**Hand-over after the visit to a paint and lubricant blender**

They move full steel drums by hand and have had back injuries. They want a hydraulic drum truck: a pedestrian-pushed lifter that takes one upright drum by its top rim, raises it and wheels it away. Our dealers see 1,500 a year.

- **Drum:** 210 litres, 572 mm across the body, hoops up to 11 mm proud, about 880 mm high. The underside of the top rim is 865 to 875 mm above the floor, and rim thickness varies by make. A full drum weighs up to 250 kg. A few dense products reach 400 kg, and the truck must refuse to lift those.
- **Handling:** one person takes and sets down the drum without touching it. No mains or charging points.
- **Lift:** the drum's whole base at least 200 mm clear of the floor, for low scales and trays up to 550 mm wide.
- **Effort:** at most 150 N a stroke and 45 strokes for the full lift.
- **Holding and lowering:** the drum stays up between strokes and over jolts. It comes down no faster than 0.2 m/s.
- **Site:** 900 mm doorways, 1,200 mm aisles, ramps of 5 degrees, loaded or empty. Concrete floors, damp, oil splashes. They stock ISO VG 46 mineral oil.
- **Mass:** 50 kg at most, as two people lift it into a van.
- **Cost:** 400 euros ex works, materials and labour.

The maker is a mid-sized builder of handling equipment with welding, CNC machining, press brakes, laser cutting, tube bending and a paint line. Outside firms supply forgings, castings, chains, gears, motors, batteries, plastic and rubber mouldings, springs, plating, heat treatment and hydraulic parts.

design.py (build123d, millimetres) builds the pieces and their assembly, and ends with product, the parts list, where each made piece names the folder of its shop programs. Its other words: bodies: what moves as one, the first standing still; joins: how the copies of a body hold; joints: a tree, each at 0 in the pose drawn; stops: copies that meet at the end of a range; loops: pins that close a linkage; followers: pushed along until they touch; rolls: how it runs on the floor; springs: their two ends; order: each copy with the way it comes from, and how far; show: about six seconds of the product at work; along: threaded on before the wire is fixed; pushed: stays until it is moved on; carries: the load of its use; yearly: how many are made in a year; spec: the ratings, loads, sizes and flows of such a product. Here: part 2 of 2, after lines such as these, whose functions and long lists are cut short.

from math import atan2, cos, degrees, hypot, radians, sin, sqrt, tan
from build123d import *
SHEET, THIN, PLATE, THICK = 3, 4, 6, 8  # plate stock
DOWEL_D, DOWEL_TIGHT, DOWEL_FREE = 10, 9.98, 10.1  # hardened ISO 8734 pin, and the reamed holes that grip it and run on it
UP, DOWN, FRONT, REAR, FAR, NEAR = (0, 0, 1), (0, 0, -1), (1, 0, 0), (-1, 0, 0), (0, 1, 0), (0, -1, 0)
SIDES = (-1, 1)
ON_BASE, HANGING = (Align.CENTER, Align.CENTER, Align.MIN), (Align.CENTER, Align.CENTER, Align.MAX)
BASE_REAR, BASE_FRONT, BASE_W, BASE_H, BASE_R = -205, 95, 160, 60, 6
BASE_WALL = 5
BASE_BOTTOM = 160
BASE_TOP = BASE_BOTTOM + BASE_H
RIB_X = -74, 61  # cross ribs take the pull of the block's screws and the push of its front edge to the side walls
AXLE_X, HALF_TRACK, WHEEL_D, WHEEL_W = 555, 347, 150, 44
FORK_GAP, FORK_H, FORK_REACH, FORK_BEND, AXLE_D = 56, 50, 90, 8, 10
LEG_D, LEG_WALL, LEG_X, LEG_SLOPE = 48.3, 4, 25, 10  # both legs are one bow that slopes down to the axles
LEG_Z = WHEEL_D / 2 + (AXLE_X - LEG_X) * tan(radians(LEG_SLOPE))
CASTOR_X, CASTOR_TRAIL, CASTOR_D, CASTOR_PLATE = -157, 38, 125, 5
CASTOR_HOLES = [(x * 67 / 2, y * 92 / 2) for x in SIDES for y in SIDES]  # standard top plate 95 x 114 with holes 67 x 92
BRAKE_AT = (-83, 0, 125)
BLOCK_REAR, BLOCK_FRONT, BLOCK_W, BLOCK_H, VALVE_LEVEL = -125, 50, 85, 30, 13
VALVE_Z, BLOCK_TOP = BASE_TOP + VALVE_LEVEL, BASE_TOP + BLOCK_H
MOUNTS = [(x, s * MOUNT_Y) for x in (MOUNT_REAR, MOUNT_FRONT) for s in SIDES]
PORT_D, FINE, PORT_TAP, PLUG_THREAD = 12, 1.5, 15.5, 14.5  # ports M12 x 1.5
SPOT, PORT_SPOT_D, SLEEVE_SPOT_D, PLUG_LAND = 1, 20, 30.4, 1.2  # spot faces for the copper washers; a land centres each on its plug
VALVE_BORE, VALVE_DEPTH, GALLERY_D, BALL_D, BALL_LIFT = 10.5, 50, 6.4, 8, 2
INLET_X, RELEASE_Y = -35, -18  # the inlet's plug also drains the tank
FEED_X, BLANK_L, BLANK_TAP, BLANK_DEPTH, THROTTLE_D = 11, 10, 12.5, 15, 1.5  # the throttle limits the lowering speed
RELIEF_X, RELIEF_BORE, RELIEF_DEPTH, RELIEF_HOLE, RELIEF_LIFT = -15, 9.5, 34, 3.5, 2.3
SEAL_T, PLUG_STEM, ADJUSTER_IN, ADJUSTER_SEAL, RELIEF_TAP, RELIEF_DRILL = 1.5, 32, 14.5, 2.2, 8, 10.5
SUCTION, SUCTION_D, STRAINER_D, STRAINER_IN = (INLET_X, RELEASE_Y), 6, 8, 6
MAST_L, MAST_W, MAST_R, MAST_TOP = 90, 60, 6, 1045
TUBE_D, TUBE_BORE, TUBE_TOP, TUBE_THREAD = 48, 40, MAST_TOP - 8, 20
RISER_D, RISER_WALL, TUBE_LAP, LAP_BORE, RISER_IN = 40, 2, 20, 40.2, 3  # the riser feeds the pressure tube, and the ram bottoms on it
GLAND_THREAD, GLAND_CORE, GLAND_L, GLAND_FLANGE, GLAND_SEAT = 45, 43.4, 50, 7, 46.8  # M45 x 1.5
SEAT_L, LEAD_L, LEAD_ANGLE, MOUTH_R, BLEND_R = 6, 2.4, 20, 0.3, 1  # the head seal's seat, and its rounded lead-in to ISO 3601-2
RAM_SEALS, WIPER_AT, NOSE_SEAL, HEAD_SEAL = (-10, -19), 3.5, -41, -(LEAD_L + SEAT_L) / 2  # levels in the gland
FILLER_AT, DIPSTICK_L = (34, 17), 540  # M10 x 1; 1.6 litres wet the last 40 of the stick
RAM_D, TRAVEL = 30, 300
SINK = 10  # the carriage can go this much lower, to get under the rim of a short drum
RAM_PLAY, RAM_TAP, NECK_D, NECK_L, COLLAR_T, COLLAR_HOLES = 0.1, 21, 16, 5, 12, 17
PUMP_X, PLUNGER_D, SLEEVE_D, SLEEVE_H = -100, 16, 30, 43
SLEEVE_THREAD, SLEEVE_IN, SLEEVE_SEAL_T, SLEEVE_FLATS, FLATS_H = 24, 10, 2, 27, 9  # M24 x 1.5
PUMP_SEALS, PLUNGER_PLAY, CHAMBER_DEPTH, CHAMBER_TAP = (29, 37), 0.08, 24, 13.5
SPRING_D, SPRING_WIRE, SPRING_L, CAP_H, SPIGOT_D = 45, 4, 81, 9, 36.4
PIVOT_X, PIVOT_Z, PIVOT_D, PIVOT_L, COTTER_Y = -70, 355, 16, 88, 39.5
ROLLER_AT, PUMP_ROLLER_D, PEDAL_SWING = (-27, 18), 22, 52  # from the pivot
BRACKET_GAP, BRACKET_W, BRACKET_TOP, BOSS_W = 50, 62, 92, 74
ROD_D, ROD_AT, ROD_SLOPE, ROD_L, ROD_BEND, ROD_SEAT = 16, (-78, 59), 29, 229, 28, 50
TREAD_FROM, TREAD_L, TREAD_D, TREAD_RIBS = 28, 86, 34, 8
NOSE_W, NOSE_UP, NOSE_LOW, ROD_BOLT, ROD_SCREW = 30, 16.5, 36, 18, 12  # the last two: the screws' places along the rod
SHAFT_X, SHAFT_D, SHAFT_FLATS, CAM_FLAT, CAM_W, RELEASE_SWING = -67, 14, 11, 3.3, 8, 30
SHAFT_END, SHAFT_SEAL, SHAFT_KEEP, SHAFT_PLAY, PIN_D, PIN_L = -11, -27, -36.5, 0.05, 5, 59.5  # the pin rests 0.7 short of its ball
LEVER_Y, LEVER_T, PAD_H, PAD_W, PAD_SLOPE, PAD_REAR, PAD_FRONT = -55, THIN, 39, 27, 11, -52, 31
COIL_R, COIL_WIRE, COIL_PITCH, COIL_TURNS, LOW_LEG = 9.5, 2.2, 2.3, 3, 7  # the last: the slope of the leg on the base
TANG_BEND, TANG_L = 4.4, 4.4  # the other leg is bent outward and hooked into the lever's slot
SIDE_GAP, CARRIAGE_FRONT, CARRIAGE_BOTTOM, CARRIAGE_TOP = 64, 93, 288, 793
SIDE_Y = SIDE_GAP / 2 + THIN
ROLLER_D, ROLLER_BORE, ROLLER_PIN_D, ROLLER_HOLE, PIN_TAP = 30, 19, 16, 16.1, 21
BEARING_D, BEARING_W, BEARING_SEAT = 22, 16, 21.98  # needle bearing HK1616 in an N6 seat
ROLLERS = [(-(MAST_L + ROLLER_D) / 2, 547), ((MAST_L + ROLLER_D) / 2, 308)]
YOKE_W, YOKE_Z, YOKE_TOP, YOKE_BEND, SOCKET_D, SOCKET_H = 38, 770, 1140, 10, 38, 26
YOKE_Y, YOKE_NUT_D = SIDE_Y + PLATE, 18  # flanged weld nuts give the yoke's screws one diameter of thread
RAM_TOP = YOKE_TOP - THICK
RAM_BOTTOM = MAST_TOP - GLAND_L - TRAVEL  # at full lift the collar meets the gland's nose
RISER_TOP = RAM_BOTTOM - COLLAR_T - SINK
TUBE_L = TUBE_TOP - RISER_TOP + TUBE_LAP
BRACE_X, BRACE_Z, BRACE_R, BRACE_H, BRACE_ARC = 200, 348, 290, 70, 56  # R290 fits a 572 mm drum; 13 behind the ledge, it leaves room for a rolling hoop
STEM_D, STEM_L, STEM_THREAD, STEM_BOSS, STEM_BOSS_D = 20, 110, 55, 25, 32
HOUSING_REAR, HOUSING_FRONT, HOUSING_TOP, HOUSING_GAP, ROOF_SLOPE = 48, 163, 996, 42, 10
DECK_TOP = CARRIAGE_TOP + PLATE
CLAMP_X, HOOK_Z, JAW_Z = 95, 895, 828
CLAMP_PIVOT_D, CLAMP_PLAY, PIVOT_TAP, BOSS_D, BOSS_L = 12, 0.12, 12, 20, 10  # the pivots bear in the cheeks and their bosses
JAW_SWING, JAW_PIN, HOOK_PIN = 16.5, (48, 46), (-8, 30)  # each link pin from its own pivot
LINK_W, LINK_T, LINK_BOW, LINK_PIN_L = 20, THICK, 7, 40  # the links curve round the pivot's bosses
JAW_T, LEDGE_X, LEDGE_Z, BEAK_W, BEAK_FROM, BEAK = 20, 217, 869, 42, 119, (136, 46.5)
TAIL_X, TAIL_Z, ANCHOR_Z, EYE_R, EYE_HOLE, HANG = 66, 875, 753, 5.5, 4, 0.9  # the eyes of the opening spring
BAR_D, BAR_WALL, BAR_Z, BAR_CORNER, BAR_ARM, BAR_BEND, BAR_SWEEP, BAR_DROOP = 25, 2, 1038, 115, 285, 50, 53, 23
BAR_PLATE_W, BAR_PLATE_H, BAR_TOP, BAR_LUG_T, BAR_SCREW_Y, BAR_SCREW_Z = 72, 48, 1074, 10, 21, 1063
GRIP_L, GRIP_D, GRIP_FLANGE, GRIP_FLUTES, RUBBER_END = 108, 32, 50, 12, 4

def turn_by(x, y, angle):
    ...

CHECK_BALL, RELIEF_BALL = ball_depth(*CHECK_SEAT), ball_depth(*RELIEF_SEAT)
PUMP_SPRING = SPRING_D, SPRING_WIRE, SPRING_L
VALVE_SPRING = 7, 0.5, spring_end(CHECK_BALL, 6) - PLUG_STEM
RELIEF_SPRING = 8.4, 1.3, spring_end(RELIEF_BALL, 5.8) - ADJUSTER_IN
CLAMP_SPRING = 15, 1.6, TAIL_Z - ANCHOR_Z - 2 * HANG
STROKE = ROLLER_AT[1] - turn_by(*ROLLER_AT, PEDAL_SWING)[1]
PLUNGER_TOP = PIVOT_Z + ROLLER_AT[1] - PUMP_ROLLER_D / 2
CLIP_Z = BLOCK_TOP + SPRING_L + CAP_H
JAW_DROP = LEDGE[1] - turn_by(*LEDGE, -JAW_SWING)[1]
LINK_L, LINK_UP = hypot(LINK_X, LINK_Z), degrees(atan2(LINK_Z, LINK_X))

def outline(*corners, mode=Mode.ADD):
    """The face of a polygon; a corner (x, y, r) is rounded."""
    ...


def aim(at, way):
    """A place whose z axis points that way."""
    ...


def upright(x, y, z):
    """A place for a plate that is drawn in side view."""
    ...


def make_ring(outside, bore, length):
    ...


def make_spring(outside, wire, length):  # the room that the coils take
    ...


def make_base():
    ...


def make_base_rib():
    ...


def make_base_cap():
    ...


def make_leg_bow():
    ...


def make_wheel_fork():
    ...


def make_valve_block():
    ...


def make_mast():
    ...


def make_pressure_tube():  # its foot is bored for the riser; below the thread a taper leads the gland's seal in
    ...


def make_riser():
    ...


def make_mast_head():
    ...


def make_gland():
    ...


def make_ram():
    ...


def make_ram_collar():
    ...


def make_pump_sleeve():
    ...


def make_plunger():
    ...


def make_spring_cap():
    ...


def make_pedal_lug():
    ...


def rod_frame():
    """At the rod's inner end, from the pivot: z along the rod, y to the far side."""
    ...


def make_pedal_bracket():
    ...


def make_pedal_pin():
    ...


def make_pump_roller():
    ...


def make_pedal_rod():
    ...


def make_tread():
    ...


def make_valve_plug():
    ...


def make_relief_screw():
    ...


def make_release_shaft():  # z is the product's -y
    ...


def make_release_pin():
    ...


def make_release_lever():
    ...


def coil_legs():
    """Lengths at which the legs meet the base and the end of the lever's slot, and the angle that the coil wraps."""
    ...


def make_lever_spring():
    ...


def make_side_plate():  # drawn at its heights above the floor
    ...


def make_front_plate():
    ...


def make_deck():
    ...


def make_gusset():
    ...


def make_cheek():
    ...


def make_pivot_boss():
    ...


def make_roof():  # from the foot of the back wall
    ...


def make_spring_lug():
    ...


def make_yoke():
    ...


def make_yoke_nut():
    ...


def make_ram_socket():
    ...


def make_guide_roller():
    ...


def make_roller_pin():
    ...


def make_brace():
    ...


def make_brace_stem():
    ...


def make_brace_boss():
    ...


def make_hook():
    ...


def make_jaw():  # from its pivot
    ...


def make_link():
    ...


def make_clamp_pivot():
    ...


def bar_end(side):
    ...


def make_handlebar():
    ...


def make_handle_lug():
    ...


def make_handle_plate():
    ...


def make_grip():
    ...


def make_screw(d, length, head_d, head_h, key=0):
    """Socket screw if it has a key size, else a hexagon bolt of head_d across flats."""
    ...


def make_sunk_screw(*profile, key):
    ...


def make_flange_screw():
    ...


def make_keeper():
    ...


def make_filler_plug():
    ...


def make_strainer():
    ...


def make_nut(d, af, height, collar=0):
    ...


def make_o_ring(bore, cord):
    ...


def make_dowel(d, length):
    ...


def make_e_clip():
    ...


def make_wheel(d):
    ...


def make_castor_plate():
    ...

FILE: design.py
def make_castor_fork():
    axle, crown = (-CASTOR_TRAIL, CASTOR_D / 2), BASE_BOTTOM - 13
    with BuildPart() as part:
        with BuildSketch(Plane.XZ):
            add(outline((-26, crown), (36, crown, 4), (27, 92, 70), (-38, 34, 16), (-60, 58, 16), (-36, 100, 40)))
        extrude(amount=34, both=True)
        with BuildSketch(Plane.XZ):  # the brake's housing
            add(outline((-28, 140), (-76, 140), (-96, 130), (-96, 111), (-40, 86)))
        extrude(amount=31, both=True)
        with Locations((0, 0, crown - 7.9)):
            Box(60, FORK_GAP, 200, align=HANGING, mode=Mode.SUBTRACT)
            with Locations((0, 0, -3)):
                Box(200, FORK_GAP, 200, align=HANGING, mode=Mode.SUBTRACT)
        Cylinder(8.1, 2 * BASE_BOTTOM, mode=Mode.SUBTRACT)
        for (x, z), d, half in ((axle, 16, 34), (BRAKE_AT[::2], 7, 33), ((-61, 126), 7, 33)):
            with Locations(upright(x, 0, z)):  # axle and rivets
                Cylinder(d / 2, 2 * half)
                if z > CASTOR_D:
                    Cylinder(d, FORK_GAP, mode=Mode.SUBTRACT)
        with BuildSketch(Plane.XZ):  # the axle's head and nut
            with Locations(axle):
                RegularPolygon(9, 6, major_radius=False)
        extrude(amount=41, both=True)
        with Locations(upright(axle[0], 0, axle[1])):
            Cylinder(23, FORK_GAP)  # thread guards
            Cylinder(23, FORK_GAP - 1.6, mode=Mode.SUBTRACT)
            Cylinder(8, FORK_GAP)
    return part.part

def make_castor_brake():  # from its rivet
    with BuildPart() as part:
        with BuildSketch(Plane.XZ):  # cheeks and top
            add(outline((5, 9), (-8, 13), (-30, 13), (-34, -26), (-24, -26), (-18, -5), (5, -5)))
        extrude(amount=FORK_GAP / 2 - 0.3, both=True)
        with BuildSketch(Plane.XZ):
            add(outline((9, 6), (-8, 10), (-27, 10), (-31.5, -30), (9, -30)))
        extrude(amount=FORK_GAP / 2 - 2.3, both=True, mode=Mode.SUBTRACT)
        with BuildSketch(Plane.XZ):  # toe tabs: one sets the brake, one frees it
            add(outline((-28, 13), (-55, 13, 30), (-72, 22), (-73.5, 19.5), (-56, 10, 30), (-28, 10)))
            add(outline((-30.5, -22), (-33.5, -22), (-40, -55), (-37, -55.5)))
        extrude(amount=19, both=True)
        Cylinder(3.6, 70, rotation=(90, 0, 0), mode=Mode.SUBTRACT)
    return part.part


# ---- Places

AXLES = [(AXLE_X, s * HALF_TRACK, WHEEL_D / 2) for s in SIDES]
FORK_HALF = FORK_GAP / 2 + PLATE
PORTS = {"outlet": aim((BLOCK_FRONT, 0, VALVE_Z), FRONT), "inlet": aim((INLET_X, BLOCK_W / 2 - SPOT, VALVE_Z), FAR), "release": aim((BLOCK_FRONT, RELEASE_Y, VALVE_Z), FRONT)}
RELIEF_PORT = aim((RELIEF_X, BLOCK_W / 2, VALVE_Z), FAR)
GLAND, SLEEVE, PEDAL = Pos(Z=MAST_TOP), Pos(PUMP_X, 0, BLOCK_TOP - SPOT + SLEEVE_SEAL_T), Pos(PIVOT_X, 0, PIVOT_Z)
ROD = PEDAL * rod_frame().location
PUMP_ROLLER = (PIVOT_X + ROLLER_AT[0], 0, PIVOT_Z + ROLLER_AT[1])
SHAFT = upright(SHAFT_X, 0, VALVE_Z)
COIL = SHAFT * Pos(Z=BLOCK_W / 2 + 1.5)
LINK_PINS = [(CLAMP_X + x, 0, level + z) for level, (x, z) in ((JAW_Z, JAW_PIN), (HOOK_Z, HOOK_PIN))]
BAR = Location((-MAST_L / 2 - THICK - BAR_D / 2, 0, BAR_Z), (0, -BAR_DROOP, 0))
GRIP_WAYS = [(Vector(bar_end(s)) - Vector(0, s * BAR_CORNER, 0)).normalized() for s in SIDES]
GRIPS = [BAR * aim(bar_end(s), way) * Pos(Z=RUBBER_END - GRIP_L) for s, way in zip(SIDES, GRIP_WAYS)]
# the faces that screws and their washers bear on
MOUNT_SEATS = [aim((x, y, BASE_TOP - BASE_WALL), DOWN) for x, y in MOUNTS]
AXLE_SEATS = [aim((x, y - s * FORK_HALF, z), (0, -s, 0)) for s, (x, y, z) in zip(SIDES, AXLES)]
NUT_SEATS = [aim((x, y + s * FORK_HALF, z), (0, s, 0)) for s, (x, y, z) in zip(SIDES, AXLES)]
ROLLER_SEATS = [aim((x, s * SIDE_Y, z), (0, s, 0)) for x, z in ROLLERS for s in SIDES]
YOKE_SEATS = [aim((0, s * (YOKE_Y + THICK), YOKE_Z), (0, s, 0)) for s in SIDES]
CLAMP_SEATS = [aim((CLAMP_X, s * (HOUSING_GAP / 2 + SHEET), z), (0, s, 0)) for z in (HOOK_Z, JAW_Z) for s in SIDES]
BAR_SEATS = [aim((-MAST_L / 2 - THICK, s * BAR_SCREW_Y, BAR_SCREW_Z), REAR) for s in SIDES]

if __name__ == "__main__":
    cap, fork, lug, side_plate, cheek = make_base_cap(), make_wheel_fork(), make_pedal_lug(), make_side_plate(), make_cheek()
    plug, ball, valve_spring, roller, roller_pin = make_valve_plug(), Sphere(BALL_D / 2), make_spring(*VALVE_SPRING), make_guide_roller(), make_roller_pin()
    wheel, grip, pivot, boss, rib = make_wheel(WHEEL_D), make_grip(), make_clamp_pivot(), make_pivot_boss(), make_base_rib()
    m10x20, m8x20 = make_screw(10, 20, 16, 10, 8), make_screw(8, 20, 13, 8, 6)
    assembly = Compound(children=[
        Pos(Z=BASE_BOTTOM) * make_base(),  # Base-1
        *[Location(Plane.YZ) * Pos(0, BASE_BOTTOM + BASE_H / 2, x) * cap for x in (BASE_REAR + SHEET / 2, BASE_FRONT - SHEET / 2)],  # Base cap
        *[Location(Plane.YZ) * Pos(0, BASE_BOTTOM + BASE_H / 2, x) * rib for x in RIB_X],  # Base rib
        Location((LEG_X, 0, LEG_Z), (0, LEG_SLOPE, 0)) * make_leg_bow(),  # Leg bow-1
        *[Location(at, (0, LEG_SLOPE, 0)) * fork for at in AXLES],  # Wheel fork
        *[upright(*at) * wheel for at in AXLES],  # Wheel
        *[upright(*at) * Pos(Z=-FORK_GAP / 2) * make_ring(16, AXLE_D + 0.2, FORK_GAP) for at in AXLES],  # Wheel sleeve
        *[at * Pos(Z=2) * make_screw(AXLE_D, 90, 16, 6.4) for at in AXLE_SEATS],  # Axle bolt
        *[at * Pos(Z=2) * make_nut(AXLE_D, 16, 8.4, 3) for at in NUT_SEATS],  # Axle nut
        *[at * make_ring(20, 10.5, 2) for at in AXLE_SEATS + NUT_SEATS + MOUNT_SEATS + ROLLER_SEATS + YOKE_SEATS],  # Washer M10
        Pos(CASTOR_X, 0, BASE_BOTTOM) * make_castor_plate(),  # Castor plate-1
        Pos(CASTOR_X, 0, 0) * make_castor_fork(),  # Castor fork-1
        upright(CASTOR_X - CASTOR_TRAIL, 0, CASTOR_D / 2) * make_wheel(CASTOR_D),  # Castor wheel-1
        Pos(CASTOR_X, 0, 0) * Pos(BRAKE_AT) * make_castor_brake(),  # Castor brake-1
        *[aim((CASTOR_X + x, y, BASE_BOTTOM - CASTOR_PLATE), DOWN) * make_screw(8, 20, 13, 5.3) for x, y in CASTOR_HOLES],  # Castor screw

        *[Pos(CASTOR_X + x, y, BASE_BOTTOM + BASE_WALL) * make_nut(8, 13, 6.8) for x, y in CASTOR_HOLES],  # Castor nut
        Pos(Z=VALVE_Z) * make_valve_block(),  # Valve block-1
        *[at * Pos(Z=2) * m10x20 for at in MOUNT_SEATS],  # Block screw
        Pos(Z=BLOCK_TOP) * make_mast(),  # Mast-1
        Pos(Z=BLOCK_TOP - RISER_IN) * make_riser(),  # Riser-1
        Pos(*SUCTION, BLOCK_TOP) * make_strainer(),  # Strainer-1
        Pos(Z=RISER_TOP - TUBE_LAP) * make_pressure_tube(),  # Pressure tube-1
        GLAND * make_mast_head(),  # Mast head-1
        Location(Plane.YZ) * Pos(0, (MAST_TOP + BAR_TOP) / 2, (BAR_LUG_T - MAST_L) / 2) * make_handle_lug(),  # Handle lug-1
        GLAND * make_gland(),  # Gland-1
        *[GLAND * Pos(Z=z) * make_o_ring(RAM_D, 3.55) for z in RAM_SEALS],  # Ram seal
        GLAND * Pos(Z=WIPER_AT - 1.5) * make_ring(RAM_D + 6, RAM_D - 0.6, 3),  # Wiper-1
        GLAND * Pos(Z=NOSE_SEAL) * make_o_ring(35.5, 2.65),  # Tube seal-1
        GLAND * Pos(Z=HEAD_SEAL) * make_o_ring(42.5, 2.65),  # Head seal-1
        GLAND * Pos(FILLER_AT) * make_filler_plug(),  # Filler plug-1
        *[at * make_ring(17, PORT_D + 0.2, SEAL_T) for at in PORTS.values()],  # Port seal
        *[at * Pos(Z=SEAL_T) * plug for at in PORTS.values()],  # Valve plug
        *[at * Pos(Z=-PLUG_STEM - VALVE_SPRING[2]) * valve_spring for at in PORTS.values()],  # Valve spring
        *[at * Pos(Z=-CHECK_BALL) * ball for at in PORTS.values()],  # Ball
        RELIEF_PORT * Pos(Z=-RELIEF_BALL) * ball,  # Ball-4

        RELIEF_PORT * Pos(Z=-ADJUSTER_IN - RELIEF_SPRING[2]) * make_spring(*RELIEF_SPRING),  # Relief spring-1
        RELIEF_PORT * Pos(Z=-ADJUSTER_IN) * make_relief_screw(),  # Relief screw-1
        RELIEF_PORT * Pos(Z=ADJUSTER_SEAL - ADJUSTER_IN) * make_o_ring(6.3, 1.8),  # Relief seal-1
        RELIEF_PORT * make_nut(PORT_D, 18, 6),  # Relief nut-1
        aim((FEED_X, -BLOCK_W / 2, VALVE_Z), NEAR) * make_sunk_screw((0, 0), (PORT_D / 2, 0), (PORT_D / 2, -BLANK_L), (0, -BLANK_L), key=6),  # Blanking plug-1
        SLEEVE * Pos(Z=-SLEEVE_SEAL_T) * make_ring(SLEEVE_D, SLEEVE_THREAD + 0.3, SLEEVE_SEAL_T),  # Sleeve seal-1
        SLEEVE * make_pump_sleeve(),  # Pump sleeve-1
        *[SLEEVE * Pos(Z=z) * make_o_ring(PLUNGER_D, 2.65) for z in PUMP_SEALS],  # Plunger seal
        Pos(PUMP_X, 0, PLUNGER_TOP) * make_plunger(),  # Plunger-1
        Pos(PUMP_X, 0, BLOCK_TOP) * make_spring(*PUMP_SPRING),  # Pump spring-1
        Pos(PUMP_X, 0, BLOCK_TOP + SPRING_L) * make_spring_cap(),  # Spring cap-1
        Pos(PUMP_X, 0, CLIP_Z) * make_e_clip(),  # Cap clip-1
        *[upright(PIVOT_X, s * (BRACKET_GAP - PLATE - 2) / 2, PIVOT_Z) * lug for s in SIDES],  # Pedal lug
        upright(PIVOT_X, 0, PIVOT_Z) * make_pedal_pin(),  # Pedal pin-1
        *[aim((PIVOT_X - 14, s * COTTER_Y, PIVOT_Z), FRONT) * make_ring(4, 2.4, 28) for s in SIDES],  # Cotter
        PEDAL * make_pedal_bracket(),  # Pedal bracket-1
        upright(*PUMP_ROLLER) * Pos(Z=-30) * make_dowel(DOWEL_D, 60),  # Roller dowel-1
        upright(*PUMP_ROLLER) * Pos(Z=(1 - BRACKET_GAP) / 2) * make_pump_roller(),  # Pump roller-1
        ROD * make_pedal_rod(),  # Pedal rod-1
        ROD * aim((0, -NOSE_W / 2, ROD_BOLT), NEAR) * make_screw(6, 30, 10, 6, 5),  # Rod bolt-1
        ROD * aim((ROD_D / 2 + 10, 0, ROD_SCREW), FRONT) * make_screw(8, 10, 13, 8, 6),  # Rod screw-1
        ROD * aim((0, -TREAD_FROM, ROD_L), NEAR) * make_tread(),  # Tread-1
        SHAFT * make_release_shaft(),  # Release shaft-1
        SHAFT * Pos(Z=-SHAFT_SEAL) * make_o_ring(9, 1.8),  # Shaft seal-1
        Pos(SHAFT_X, SHAFT_KEEP, BLOCK_TOP) * make_keeper(),  # Shaft keeper-1
        aim((SHAFT_X + CAM_FLAT, RELEASE_Y, VALVE_Z), FRONT) * make_release_pin(),  # Release pin-1
        SHAFT * Pos(Z=-LEVER_Y) * Rot(Z=-PAD_SLOPE) * make_release_lever(),  # Release lever-1
        COIL * make_lever_spring(),  # Lever spring-1
        SHAFT * Pos(Z=LEVER_T - LEVER_Y) * make_ring(18, 6.4, 1.6),  # Lever washer-1
        SHAFT * Pos(Z=LEVER_T - LEVER_Y + 1.6) * make_sunk_screw((0, 3.3), (2.6, 3.3), (5.25, 1), (5.25, 0), (3, 0), (3, -10), (0, -10), key=4),  # Lever screw-1
        Pos(Z=RAM_BOTTOM) * make_ram(),  # Ram-1
        Pos(Z=RAM_BOTTOM - COLLAR_T) * make_ram_collar(),  # Ram collar-1
        aim((0, 0, RAM_BOTTOM - COLLAR_T), DOWN) * make_screw(8, 25, 13, 8, 6),  # Collar screw-1
        Location((0, 0, YOKE_Z), (0, 90, 0)) * make_yoke(),  # Yoke-1
        Pos(Z=RAM_TOP - SOCKET_H) * make_ram_socket(),  # Ram socket-1
        Pos(Z=YOKE_TOP) * make_sunk_screw((0, 0), (8.95, 0), (4, -4.95), (4, -25), (0, -25), key=5),  # Ram screw-1
        *[at * Pos(Z=2) * m10x20 for at in YOKE_SEATS],  # Yoke screw
        *[at * Pos(Z=-THICK - PLATE) * make_yoke_nut() for at in YOKE_SEATS],  # Yoke nut
        *[upright(0, s * (SIDE_Y - THIN / 2), 0) * side_plate for s in SIDES],  # Side plate
        Location(Plane.YZ) * Pos(0, BRACE_Z, CARRIAGE_FRONT - THIN / 2) * make_front_plate(),  # Front plate-1
        Pos(Z=DECK_TOP - PLATE / 2) * make_deck(),  # Deck-1
        upright(CARRIAGE_FRONT, 0, CARRIAGE_TOP) * make_gusset(),  # Gusset-1
        *[upright(0, s * (HOUSING_GAP + SHEET) / 2, 0) * cheek for s in SIDES],  # Cheek
        *[at * Pos(Z=-SHEET - BOSS_L) * boss for at in CLAMP_SEATS],  # Pivot boss
        upright(HOUSING_REAR, 0, DECK_TOP) * make_roof(),  # Roof-1
        upright(TAIL_X, 0, ANCHOR_Z) * make_spring_lug(),  # Spring lug-1
        *[upright(x, 0, z) * roller for x, z in ROLLERS],  # Guide roller
        *[at * Pos(Z=-THIN - 0.5 - BEARING_W) * make_ring(BEARING_D, ROLLER_PIN_D + 0.04, BEARING_W) for at in ROLLER_SEATS],  # Needle bearing
        *[upright(x, 0, z) * roller_pin for x, z in ROLLERS],  # Roller pin
        *[at * Pos(Z=2) * m10x20 for at in ROLLER_SEATS],  # Roller screw
        aim((CARRIAGE_FRONT, 0, BRACE_Z), FRONT) * make_brace_boss(),  # Brace boss-1
        aim((CARRIAGE_FRONT + STEM_BOSS, 0, BRACE_Z), FRONT) * make_nut(STEM_D, 30, 10),  # Brace nut-1
        aim((BRACE_X - STEM_L, 0, BRACE_Z), FRONT) * make_brace_stem(),  # Brace stem-1
        Location((BRACE_X + THIN + BRACE_R, 0, BRACE_Z), (0, 0, 180 - BRACE_ARC / 2)) * make_brace(),  # Brace-1
        upright(CLAMP_X, 0, HOOK_Z) * make_hook(),  # Hook-1
        upright(CLAMP_X, 0, JAW_Z) * make_jaw(),  # Jaw-1
        *[upright(*LINK_PINS[0]) * Location((0, 0, -s * (LINK_PIN_L - LINK_T) / 2), (0, 0, LINK_UP)) * make_link() for s in SIDES],  # Link
        *[upright(*at) * Pos(Z=-LINK_PIN_L / 2) * make_dowel(DOWEL_D, LINK_PIN_L) for at in LINK_PINS],  # Link pin
        *[upright(CLAMP_X, 0, z) * pivot for z in (HOOK_Z, JAW_Z)],  # Clamp pivot
        *[at * make_flange_screw() for at in CLAMP_SEATS],  # Clamp screw
        Pos(TAIL_X, 0, ANCHOR_Z + HANG) * Rot(Z=90) * make_spring(*CLAMP_SPRING),  # Clamp spring-1
        BAR * make_handlebar(),  # Handlebar-1
        Location(Plane.YZ) * Pos(0, BAR_TOP - BAR_PLATE_H / 2, -(MAST_L + THICK) / 2) * make_handle_plate(),  # Handle plate-1
        *[at * make_ring(16, 8.4, 1.6) for at in BAR_SEATS],  # Washer M8
        *[at * Pos(Z=1.6) * m8x20 for at in BAR_SEATS],  # Handle screw
        *[at * grip for at in GRIPS],  # Grip
    ])

ORANGE, BLACK, ZINC, OILED = "#f4601c paint", "black paint", "zinc steel", "blackened steel"
MILD, STRONG, FREE_CUTTING, C45 = "mild steel S235", "structural steel S355", "free-cutting steel 11SMnPb30", "steel C45"
WIRE, BOLT, HARD = "spring steel", "bolt steel 23MnB4", "bearing steel 100Cr6"


def made(material, finish, *names, **more):
    return {name: {"folder": name.lower().replace(" ", "_"), "material": material, "finish": finish, **more} for name in names}


def bought(what, *names, **more):
    return {name: {"bought": what, **more} for name in names}


def thread(male, d, pitch, start, end):
    return {"male": male, "d": d, "pitch": pitch, "from": start, "to": end}


def along_z(male, d, pitch, z0, z1):
    return [thread(male, d, pitch, (0, 0, z0), (0, 0, z1))]


def copies(name, *numbers):
    return [f"{name}-{n}" for n in numbers]


def put(names, way=None, travel=60):
    step = {"put": [names] if isinstance(names, str) else names}
    return {**step, "from": way, "travel": travel} if way is not None else step


def group(name, way, travel, *steps):
    return [{"group": name, "steps": list(steps)}, put("@" + name, way, travel)]


def in_pairs(name, near, far, travel=60):
    return [put(copies(name, *near), NEAR, travel), put(copies(name, *far), FAR, travel)]


def joint(name, kind, on, at, axis, span=None, **more):
    return {"name": name, "type": kind, "on": on, "moves": name, "at": at, "axis": axis, **({"range": span} if span else {}), **more}


def point(place, z=0):
    return tuple((place * Pos(Z=z)).position)


def way_of(place):
    return tuple(place.z_axis.direction)


def valve_steps(n, port):
    return [put(f"{name}-{n}", way_of(port), 70) for name in ("Ball", "Valve spring", "Port seal", "Valve plug")]


NBR = {"material": "rubber NBR", "finish": "black rubber"}
BLOCK_THREADS = [thread(False, SLEEVE_THREAD, FINE, (PUMP_X, 0, BLOCK_TOP - VALVE_Z), (PUMP_X, 0, BLOCK_TOP - VALVE_Z - CHAMBER_TAP)),
                 *[thread(False, PORT_D, FINE, point(Pos(Z=-VALVE_Z) * at), point(Pos(Z=-VALVE_Z) * at, -tapped))
                   for at, tapped in [*[(at, PORT_TAP) for at in PORTS.values()], (RELIEF_PORT, RELIEF_TAP)]]]
LEG_LOW, LEG_HIGH, WRAP = coil_legs()
RATED, PULL, RELIEF_BAR = 2450, 1400, 47  # N: 250 kg (37 bar under the ram), and its pull on the hook and push on the brace
TANK, CYLINDER = (*SUCTION, BLOCK_TOP + 6), (FEED_X, 0, BLOCK_TOP + 6)

product = {
    "name": "Hydraulic drum truck, 250 kg",
    "yearly": 1500,
    "pieces": {
        **made(STRONG, ORANGE, "Base", "Leg bow", "Side plate", "Front plate", "Deck", "Cheek", "Yoke", "Handlebar", "Handle plate"),
        **made(MILD, ORANGE, "Base cap", "Base rib", "Wheel fork", "Yoke nut", "Pivot boss", "Gusset", "Roof", "Spring lug", "Ram socket"),
        **made(MILD, ORANGE, "Brace boss", threads=along_z(False, STEM_D, 2.5, 0, STEM_BOSS)),
        **made(MILD, BLACK, "Brace stem", threads=along_z(True, STEM_D, 2.5, 0, STEM_THREAD)),
        **made(STRONG, BLACK, "Mast", "Brace"),
        **made(MILD, BLACK, "Pedal lug", "Handle lug", "Mast head"),
        **made(MILD, BLACK, "Valve block", threads=BLOCK_THREADS),
        **made(STRONG, "steel", "Riser"),
        **made(STRONG, "steel", "Pressure tube", threads=along_z(False, GLAND_THREAD, FINE, TUBE_L, TUBE_L - TUBE_THREAD)),
        **made(FREE_CUTTING, OILED, "Gland", threads=along_z(True, GLAND_THREAD, FINE, -SEAT_L, -25)),
        **made(FREE_CUTTING, OILED, "Pump sleeve", threads=along_z(True, SLEEVE_THREAD, FINE, -3, -SLEEVE_IN - SLEEVE_SEAL_T)),
        **made(FREE_CUTTING, ZINC, "Valve plug", threads=along_z(True, PORT_D, FINE, -PLUG_LAND - 2.5, -PLUG_THREAD)),
        **made(FREE_CUTTING, ZINC, "Relief screw", threads=along_z(True, PORT_D, FINE, 8, 24)),
        **made(FREE_CUTTING, ZINC, "Spring cap"),
        **made("cast iron", "cast iron", "Ram collar"),
        **made(C45, "chrome", "Ram", "Plunger"),
        **made(C45, ZINC, "Pedal pin", "Jaw"),
        **made(C45, OILED, "Guide roller", "Pump roller", "Release shaft"),
        **made("hardened shaft steel", OILED, "Roller pin"),
        **made("tool steel O1", OILED, "Release pin"),
        **made("alloy steel 42CrMo4", ZINC, "Hook", "Pedal rod", "Clamp pivot"),
        **made("cast steel", BLACK, "Pedal bracket"),
        **made(STRONG, ZINC, "Release lever", "Link"),
        **made(WIRE, ZINC, "Pump spring", "Clamp spring", "Lever spring"),
        **made(WIRE, "steel", "Valve spring", "Relief spring"),
        **made("rubber NBR", "black rubber", "Grip", "Tread"),
        **bought("wheel 150 x 44, rubber on nylon, 200 kg, with axle sleeve", "Wheel", finish="black rubber", material="PA6", grams=900),
        **bought("wheel 150 x 44, rubber on nylon, 200 kg, with axle sleeve", "Wheel sleeve", finish=ZINC, material=MILD),
        **bought("swivel castor 125 x 44 with brake, 200 kg", "Castor plate", "Castor fork", "Castor brake", finish=ZINC, material=MILD),
        **bought("swivel castor 125 x 44 with brake, 200 kg", "Castor wheel", finish="black rubber", material="PA6", grams=650),
        **bought("ISO4017 M10x90", "Axle bolt", finish=ZINC),
        **bought("ISO7040 M10", "Axle nut", finish=ZINC),
        **bought("ISO7089 M10", "Washer M10", finish=ZINC),
        **bought("ISO7089 M8", "Washer M8", finish=ZINC),
        **bought("ISO4017 M8x20", "Castor screw", finish=ZINC),
        **bought("ISO4032 M8", "Castor nut", finish="steel"),
        **bought("hexagon flange screw DIN 6921 M6 x 10", "Clamp screw", material=BOLT, finish=ZINC, threads=along_z(True, 6, 1, 0, -10)),
        **bought("ISO4762 M10x20", "Block screw", "Roller screw", finish=OILED),
        **bought("ISO4762 M10x20", "Yoke screw", finish=ZINC),
        **bought("ISO4762 M8x20", "Handle screw", finish=ZINC),
        **bought("ISO4762 M8x25", "Collar screw", finish=OILED),
        **bought("ISO4762 M8x10", "Rod screw", finish=OILED),
        **bought("ISO4762 M6x30", "Rod bolt", finish=OILED),
        **bought("ISO10642 M8x25", "Ram screw", finish=ZINC),
        **bought("ISO7380 M6x10", "Lever screw", finish=ZINC),
        **bought("ISO4035 M20", "Brace nut", finish=ZINC),
        **bought("ISO4035 M12x1.5", "Relief nut", finish=ZINC),
        **bought("hardened dowel pin ISO 8734 10 x 60", "Roller dowel", material=HARD, finish=OILED),
        **bought("hardened dowel pin ISO 8734 10 x 40", "Link pin", material=HARD, finish="steel"),
        **bought("DIN6799 12", "Cap clip", finish=ZINC),
        **bought("BALL 8", "Ball"),
        **bought("ORING 30x3.55", "Ram seal", **NBR),
        **bought("ORING 35.5x2.65", "Tube seal", **NBR),
        **bought("ORING 42.5x2.65", "Head seal", **NBR),
        **bought("ORING 16x2.65", "Plunger seal", **NBR),

        **bought("ORING 9x1.8", "Shaft seal", **NBR),
        **bought("ORING 6.3x1.8", "Relief seal", **NBR),
        **bought("wiper ring 30 x 36 x 3", "Wiper", **NBR),
        **bought("sealing washer DIN 7603 12 x 17 x 1.5", "Port seal", material="copper", finish="copper"),
        **bought("sealing washer DIN 7603 24 x 30 x 2", "Sleeve seal", material="copper", finish="copper"),
        **bought("large washer ISO 7093 M6", "Lever washer", material=MILD, finish=ZINC),
        **bought("spring pin ISO 8752 4 x 28", "Cotter", material=WIRE, finish=OILED),
        **bought("hexagon screw with dog point DIN 561 M6 x 12", "Shaft keeper", material=BOLT, finish=OILED, threads=along_z(True, 6, 1, 0, -9)),
        **bought("push-in mesh strainer 10 x 40, all metal, knurled neck", "Strainer", material="stainless steel 304", finish="stainless steel"),
        **bought("drawn cup needle bearing HK1616", "Needle bearing", material=HARD, finish="steel"),
        **bought("breather filler plug M10 x 1 with dipstick", "Filler plug", material=MILD, finish=OILED, threads=along_z(True, 10, 1, 0, -8)),
        **bought("taper plug DIN 906 M12 x 1.5", "Blanking plug", material=MILD, finish=ZINC, threads=along_z(True, PORT_D, FINE, 0, -BLANK_L)),
    },
    "bodies": {
        "frame": ["Base-1"],
        "lift": [*[name + "-1" for name in ("Ram", "Ram collar", "Collar screw", "Yoke", "Ram socket", "Ram screw", "Front plate", "Deck", "Gusset", "Roof",
                                            "Spring lug", "Brace boss", "Brace nut", "Brace stem", "Brace", "Clamp spring")],
                 *[c for name in ("Yoke screw", "Yoke nut", "Side plate", "Cheek", "Roller pin", "Clamp pivot") for c in copies(name, 1, 2)],
                 *[c for name in ("Roller screw", "Clamp screw", "Pivot boss") for c in copies(name, 1, 2, 3, 4)], *copies("Washer M10", *range(9, 15))],
        "rear roller": ["Guide roller-1", *copies("Needle bearing", 1, 2)],
        "front roller": ["Guide roller-2", *copies("Needle bearing", 3, 4)],
        "jaw": ["Jaw-1", "Link pin-1"], "hook": ["Hook-1", "Link pin-2"], "near link": ["Link-1"], "far link": ["Link-2"],
        "pedal": ["Pedal bracket-1", "Roller dowel-1", "Pedal rod-1", "Rod bolt-1", "Rod screw-1", "Tread-1"],
        "pump roller": ["Pump roller-1"],
        "plunger": ["Plunger-1", "Spring cap-1", "Cap clip-1"],
        "release": ["Release shaft-1", "Shaft seal-1", "Release lever-1", "Lever washer-1", "Lever screw-1"],
        "release pin": ["Release pin-1"],
        "outlet ball": ["Ball-1"], "inlet ball": ["Ball-2"], "release ball": ["Ball-3"], "relief ball": ["Ball-4"],
        "near wheel": ["Wheel-1"], "far wheel": ["Wheel-2"],
        "swivel": ["Castor fork-1"], "castor wheel": ["Castor wheel-1"], "brake": ["Castor brake-1"],
    },

    # Screws without a lock nut go in with thread locker, the taper plug with sealant; neither is listed as a join
    "joins": [
        *[[f"{a}-{n}", b + "-1", "weld"] for n in (1, 2) for a, b in (
            ("Base cap", "Base"), ("Base rib", "Base"), ("Wheel fork", "Leg bow"), ("Pedal lug", "Mast"), ("Side plate", "Front plate"), ("Side plate", "Deck"),
            ("Cheek", "Deck"), ("Cheek", "Roof"))],
        *[[f"Yoke nut-{n}", f"Side plate-{n}", "weld"] for n in (1, 2)], *[[nut, "Base-1", "weld"] for nut in copies("Castor nut", 1, 2, 3, 4)],
        *[[a + "-1", b + "-1", "weld"] for a, b in (
            ("Leg bow", "Base"), ("Riser", "Valve block"), ("Pressure tube", "Riser"), ("Mast", "Valve block"),
            ("Mast head", "Mast"), ("Handle lug", "Mast head"), ("Gusset", "Front plate"), ("Gusset", "Deck"),
            ("Spring lug", "Front plate"), ("Brace boss", "Front plate"), ("Brace", "Brace stem"), ("Ram socket", "Yoke"), ("Handlebar", "Handle plate"))],
        *[[f"{a}-{n}", b + "-1", "press"] for n in (1, 2) for a, b in (("Grip", "Handlebar"), ("Cotter", "Pedal pin"))],
        *[[f"Pivot boss-{n}", f"Cheek-{2 - n % 2}", "weld"] for n in (1, 2, 3, 4)],
        # these O-rings lie squeezed in their grooves
        *[[f"{a}-{n}", b + "-1", "press"] for n in (1, 2) for a, b in (("Ram seal", "Gland"), ("Plunger seal", "Pump sleeve"))],
        *[[f"Needle bearing-{n}", f"Guide roller-{(n + 1) // 2}", "press"] for n in (1, 2, 3, 4)],
        ["Tread-1", "Pedal rod-1", "press"], ["Roller dowel-1", "Pedal bracket-1", "press"], ["Strainer-1", "Valve block-1", "press"],
        ["Cap clip-1", "Plunger-1", "snap"],
    ],
    # The brace and the relief screw are set on their threads and locked by their nuts; they are listed as fixed
    "joints": [
        # oil links plunger, balls and ram, and holds the lift while the outlet and release balls are seated
        joint("lift", "slide", "frame", (0, 0, MAST_TOP), UP, [-SINK, TRAVEL], holds_by=["Ball-1", "Valve block-1"]),
        *[joint(name, "hinge", "lift", (x, 0, z), FAR) for name, (x, z) in zip(("rear roller", "front roller"), ROLLERS)],
        joint("jaw", "hinge", "lift", (CLAMP_X, 0, JAW_Z), FAR, [0, JAW_SWING]),
        joint("hook", "hinge", "lift", (CLAMP_X, 0, HOOK_Z), FAR),
        *[joint(name, "hinge", "jaw", LINK_PINS[0], FAR) for name in ("near link", "far link")],
        joint("pedal", "hinge", "frame", (PIVOT_X, 0, PIVOT_Z), NEAR, [0, PEDAL_SWING]),
        joint("pump roller", "hinge", "pedal", PUMP_ROLLER, FAR),
        joint("plunger", "slide", "frame", (PUMP_X, 0, PLUNGER_TOP), DOWN, [0, STROKE]),
        joint("release", "hinge", "frame", (SHAFT_X, RELEASE_Y, VALVE_Z), NEAR, [0, RELEASE_SWING]),
        joint("release pin", "slide", "frame", (INLET_X, RELEASE_Y, VALVE_Z), FRONT, [0, BALL_LIFT]),
        *[joint(name + " ball", "slide", "frame", point(at, -CHECK_BALL), way_of(at), [0, BALL_LIFT]) for name, at in PORTS.items()],
        joint("relief ball", "slide", "frame", point(RELIEF_PORT, -RELIEF_BALL), FAR, [0, RELIEF_LIFT]),
        *[joint(name, "hinge", "frame", at, FAR) for name, at in zip(("near wheel", "far wheel"), AXLES)],
        joint("swivel", "hinge", "frame", (CASTOR_X, 0, BASE_BOTTOM), UP),
        joint("castor wheel", "hinge", "swivel", (CASTOR_X - CASTOR_TRAIL, 0, CASTOR_D / 2), FAR),
        joint("brake", "hinge", "swivel", (CASTOR_X + BRAKE_AT[0], 0, BRAKE_AT[2]), NEAR, [0, 12], holds_by=["Castor brake-1", "Castor fork-1"]),
    ],
    "loops": [{"between": [name, "hook"], "at": LINK_PINS[1], "axis": FAR} for name in ("near link", "far link")],
    "followers": [
        {"joint": "plunger", "between": ["Plunger-1", "Pump roller-1"], "toward": -1},
        {"joint": "release pin", "between": ["Release pin-1", "Release shaft-1"], "pushed": True},
        {"joint": "release ball", "between": ["Ball-3", "Release pin-1"], "toward": -1},
    ],
    "stops": [{"joint": name, "at": at, "between": [a + "-1", b + "-1"]} for name, at, a, b in (
        ("lift", -SINK, "Ram collar", "Riser"), ("lift", TRAVEL, "Ram collar", "Gland"), ("jaw", 0, "Hook", "Roof"), ("jaw", JAW_SWING, "Jaw", "Hook"),
        ("pedal", 0, "Pedal bracket", "Pedal lug"), ("pedal", PEDAL_SWING, "Pump roller", "Plunger"), ("plunger", STROKE, "Plunger", "Valve block"),
        ("release", 0, "Release lever", "Base"), ("release", RELEASE_SWING, "Release lever", "Valve block"))],
    "springs": [
        {"copy": "Pump spring-1", "from": ["frame", (PUMP_X, 0, BLOCK_TOP)], "to": ["plunger", (PUMP_X, 0, BLOCK_TOP + SPRING_L)]},
        {"copy": "Clamp spring-1", "from": ["lift", (TAIL_X, 0, ANCHOR_Z + HANG)], "to": ["hook", (TAIL_X, 0, TAIL_Z - HANG)]},
        *[{"copy": f"Valve spring-{n}", "from": ["frame", point(at, -PLUG_STEM)], "to": [name + " ball", point(at, -PLUG_STEM - VALVE_SPRING[2])]}
          for n, (name, at) in enumerate(PORTS.items(), 1)],
        {"copy": "Relief spring-1", "from": ["frame", point(RELIEF_PORT, -ADJUSTER_IN)], "to": ["relief ball", point(RELIEF_PORT, -ADJUSTER_IN - RELIEF_SPRING[2])]},
        {"copy": "Lever spring-1", "from": ["frame", point(COIL * Pos(turn_by(-LEG_LOW, -COIL_R, LOW_LEG)))],
         "to": ["release", point(COIL * Pos(turn_by(LEG_HIGH, -COIL_R, LOW_LEG + WRAP)), COIL_PITCH * WRAP / 360 + TANG_BEND + TANG_L)]},
    ],
    "rolls": {"along": FRONT, "wheels": [["near wheel", "Wheel-1"], ["far wheel", "Wheel-2"], ["castor wheel", "Castor wheel-1"]]},
    "order": [  # each weldment is welded and coated before anything is screwed to it
        put("Base-1"), put("Base rib-1", REAR, 140), put("Base rib-2", FRONT), {"put": copies("Castor nut", 1, 2, 3, 4), "path": [(0, 0, 10), (-120, 0, 0)]},
        put("Base cap-1", REAR), put("Base cap-2", FRONT), put("Leg bow-1", DOWN), put(copies("Wheel fork", 1, 2), FRONT),
        *group("hydraulic unit", UP, 60,
               put("Valve block-1"), *group("cylinder", UP, 60, put("Riser-1"), put("Pressure tube-1", UP)), put("Mast-1", UP, 820),
               put("Pedal lug-1", REAR), put("Pedal lug-2", REAR),
               # the unit is now drilled, its seats are cut, and it is flushed through the open mast; the finished head is its last weld,
               # made with a dummy gland in the tube's thread, and the metal strainer bears the coating oven
               put("Strainer-1", UP, 820), *group("head", UP, 60, put("Mast head-1"), put("Handle lug-1", UP)),
               *group("release shaft", NEAR, 60, put("Release shaft-1"), put("Shaft seal-1", FAR, 30)),
               put("Shaft keeper-1", UP, 20), put("Release pin-1", FRONT, 130),
               *[step for n, port in enumerate(PORTS.values(), 1) for step in valve_steps(n, port)],
               put("Ball-4", FAR), put("Relief spring-1", FAR),
               *group("relief screw", FAR, 60, put("Relief screw-1"), put("Relief seal-1", NEAR, 30)), put("Relief nut-1", FAR),
               put("Blanking plug-1", NEAR),
               # 1.6 litres of oil are no piece: the pressure tube is filled before the gland goes in, the mast after
               *group("ram", UP, 400, put("Ram-1"), put("Ram collar-1", DOWN), put("Collar screw-1", DOWN)),
               *group("gland", UP, 130, put("Gland-1"), put("Ram seal-2", UP), put("Ram seal-1", UP), put("Wiper-1", UP), put("Head seal-1", DOWN), put("Tube seal-1", DOWN)),
               put("Sleeve seal-1", UP),
               *group("pump sleeve", UP, 60, put("Pump sleeve-1"), put("Plunger seal-1", UP), put("Plunger seal-2", UP)),
               put("Pump spring-1", UP),
               *group("plunger", UP, 120, put("Plunger-1"), put("Spring cap-1", UP), put("Cap clip-1", REAR, 30)),
               *group("pedal", (-1, 0, 1), 120, put("Pedal bracket-1"), put("Pump roller-1", DOWN), put("Roller dowel-1", NEAR, 70), put("Pedal rod-1", way_of(ROD)),
                      put("Rod bolt-1", NEAR), put("Rod screw-1", tuple(ROD.x_axis.direction)), put("Tread-1", NEAR, 100)),
               put("Pedal pin-1", NEAR, 100), put(copies("Cotter", 1, 2), REAR, 30), put("Filler plug-1", UP, DIPSTICK_L + 40)),
        put(copies("Washer M10", 5, 6, 7, 8), DOWN, 80), put(copies("Block screw", 1, 2, 3, 4), DOWN, 90),
        *[put(name, NEAR, 30) for name in ("Lever spring-1", "Release lever-1", "Lever washer-1", "Lever screw-1")],
        put(["Castor plate-1", "Castor fork-1", "Castor wheel-1", "Castor brake-1"], DOWN), put(copies("Castor screw", 1, 2, 3, 4), DOWN, 20),
        put(["Wheel-1", "Wheel sleeve-1"], FRONT, 120), put(["Wheel-2", "Wheel sleeve-2"], FRONT, 120),
        *in_pairs("Washer M10", [2, 3], [1, 4], 20), *in_pairs("Axle bolt", [2], [1], 100), *in_pairs("Axle nut", [1], [2]),
        *group("carriage", FRONT, 160,
               put("Front plate-1"), put("Spring lug-1", REAR), put("Brace boss-1", FRONT), *in_pairs("Side plate", [1], [2]), *in_pairs("Yoke nut", [1], [2]),
               put("Deck-1", UP), put("Gusset-1", FRONT),
               *group("near cheek", UP, 60, put("Cheek-1"), put(copies("Pivot boss", 1, 3), FAR)),
               *group("far cheek", UP, 60, put("Cheek-2"), put(copies("Pivot boss", 2, 4), NEAR)), put("Roof-1", UP, 230),
               # the spring goes in hanging on the hook, and is then stretched to its lug from behind
               {"put": ["Clamp spring-1"], "path": [(0, 0, 50), (130, 0, 0)]},
               *group("clamp", FRONT, 130, put("Link-2"), put(copies("Link pin", 1, 2), NEAR), put(["Jaw-1", "Hook-1"], NEAR), put("Link-1", NEAR, 30)),
               put(copies("Clamp pivot", 1, 2), NEAR), *in_pairs("Clamp screw", [1, 3], [2, 4], 30),
               *group("front roller", REAR, 100, put("Guide roller-2"), *in_pairs("Needle bearing", [3], [4], 30)),
               put("Roller pin-2", NEAR, 90),
               *group("brace", FRONT, 60, put("Brace stem-1"), put("Brace-1", FRONT), put("Brace nut-1", REAR))),
        *group("rear roller", REAR, 60, put("Guide roller-1"), *in_pairs("Needle bearing", [1], [2], 30)),
        put("Roller pin-1", NEAR, 90), *in_pairs("Washer M10", [9, 11], [10, 12], 20), *in_pairs("Roller screw", [1, 3], [2, 4]),
        *group("yoke", UP, 420, put("Yoke-1"), put("Ram socket-1", FRONT)),
        put("Ram screw-1", UP), *in_pairs("Washer M10", [13], [14], 20), *in_pairs("Yoke screw", [1], [2]),
        *group("handlebar", REAR, 60, put("Handle plate-1"), put("Handlebar-1", REAR), *[put(f"Grip-{n}", way_of(at), 120) for n, at in enumerate(GRIPS, 1)]),
        put(copies("Washer M8", 1, 2), REAR, 20), put(copies("Handle screw", 1, 2), REAR, 30),
    ],
    "show": [
        {"move": {"roll": 200}, "seconds": 0.8},
        {"move": {"pedal": PEDAL_SWING, "lift": JAW_DROP, "jaw": JAW_SWING}, "seconds": 0.6},
        *[step for k in (1, 2, 3, 4) for step in ({"move": {"pedal": 0}, "seconds": 0.3}, {"move": {"pedal": PEDAL_SWING, "lift": TRAVEL * k / 4}, "seconds": 0.4})],
        {"move": {"pedal": 0}, "seconds": 0.3},
        {"move": {"release": RELEASE_SWING}, "seconds": 0.3},
        {"move": {"lift": JAW_DROP}, "seconds": 1},
        {"move": {"lift": 0, "jaw": 0}, "seconds": 0.4},
        {"move": {"release": 0}, "seconds": 0.2},
    ],
    "carries": [{"on": ["Jaw-1"], "newtons": RATED}],
    "spec": {
        "size": [995, 802, 1140], "grams": 48200,
        "work": [{"drive": "pedal", "by": "foot", "out": "plunger", "travel": 28, "newtons": 750}],
        "loads": [{"on": "Jaw-1", "newtons": RATED, "way": DOWN, "at": (LEDGE_X - 3, 0, LEDGE_Z)},
                  {"on": "Hook-1", "newtons": PULL, "way": FRONT, "at": (CLAMP_X + BEAK[0], 0, HOOK_Z + BEAK[1] + 3)},
                  {"on": "Brace-1", "newtons": PULL, "way": REAR, "at": (BRACE_X + THIN, 0, BRACE_Z)},
                  {"joint": "pedal", "newtons": 700}, {"in": "Pressure tube-1", "bar": RELIEF_BAR}],
        "flows": [{"of": "oil", "bar": RELIEF_BAR, "in": TANK, "out": CYLINDER, "open": {"inlet ball": BALL_LIFT, "outlet ball": BALL_LIFT}, "shut": {"outlet ball": 0}, "bore": 1},
                  {"of": "oil", "bar": RELIEF_BAR, "in": CYLINDER, "out": TANK, "open": {"release": RELEASE_SWING}, "shut": {"release": 0}, "bore": 0.5}],
    },
}
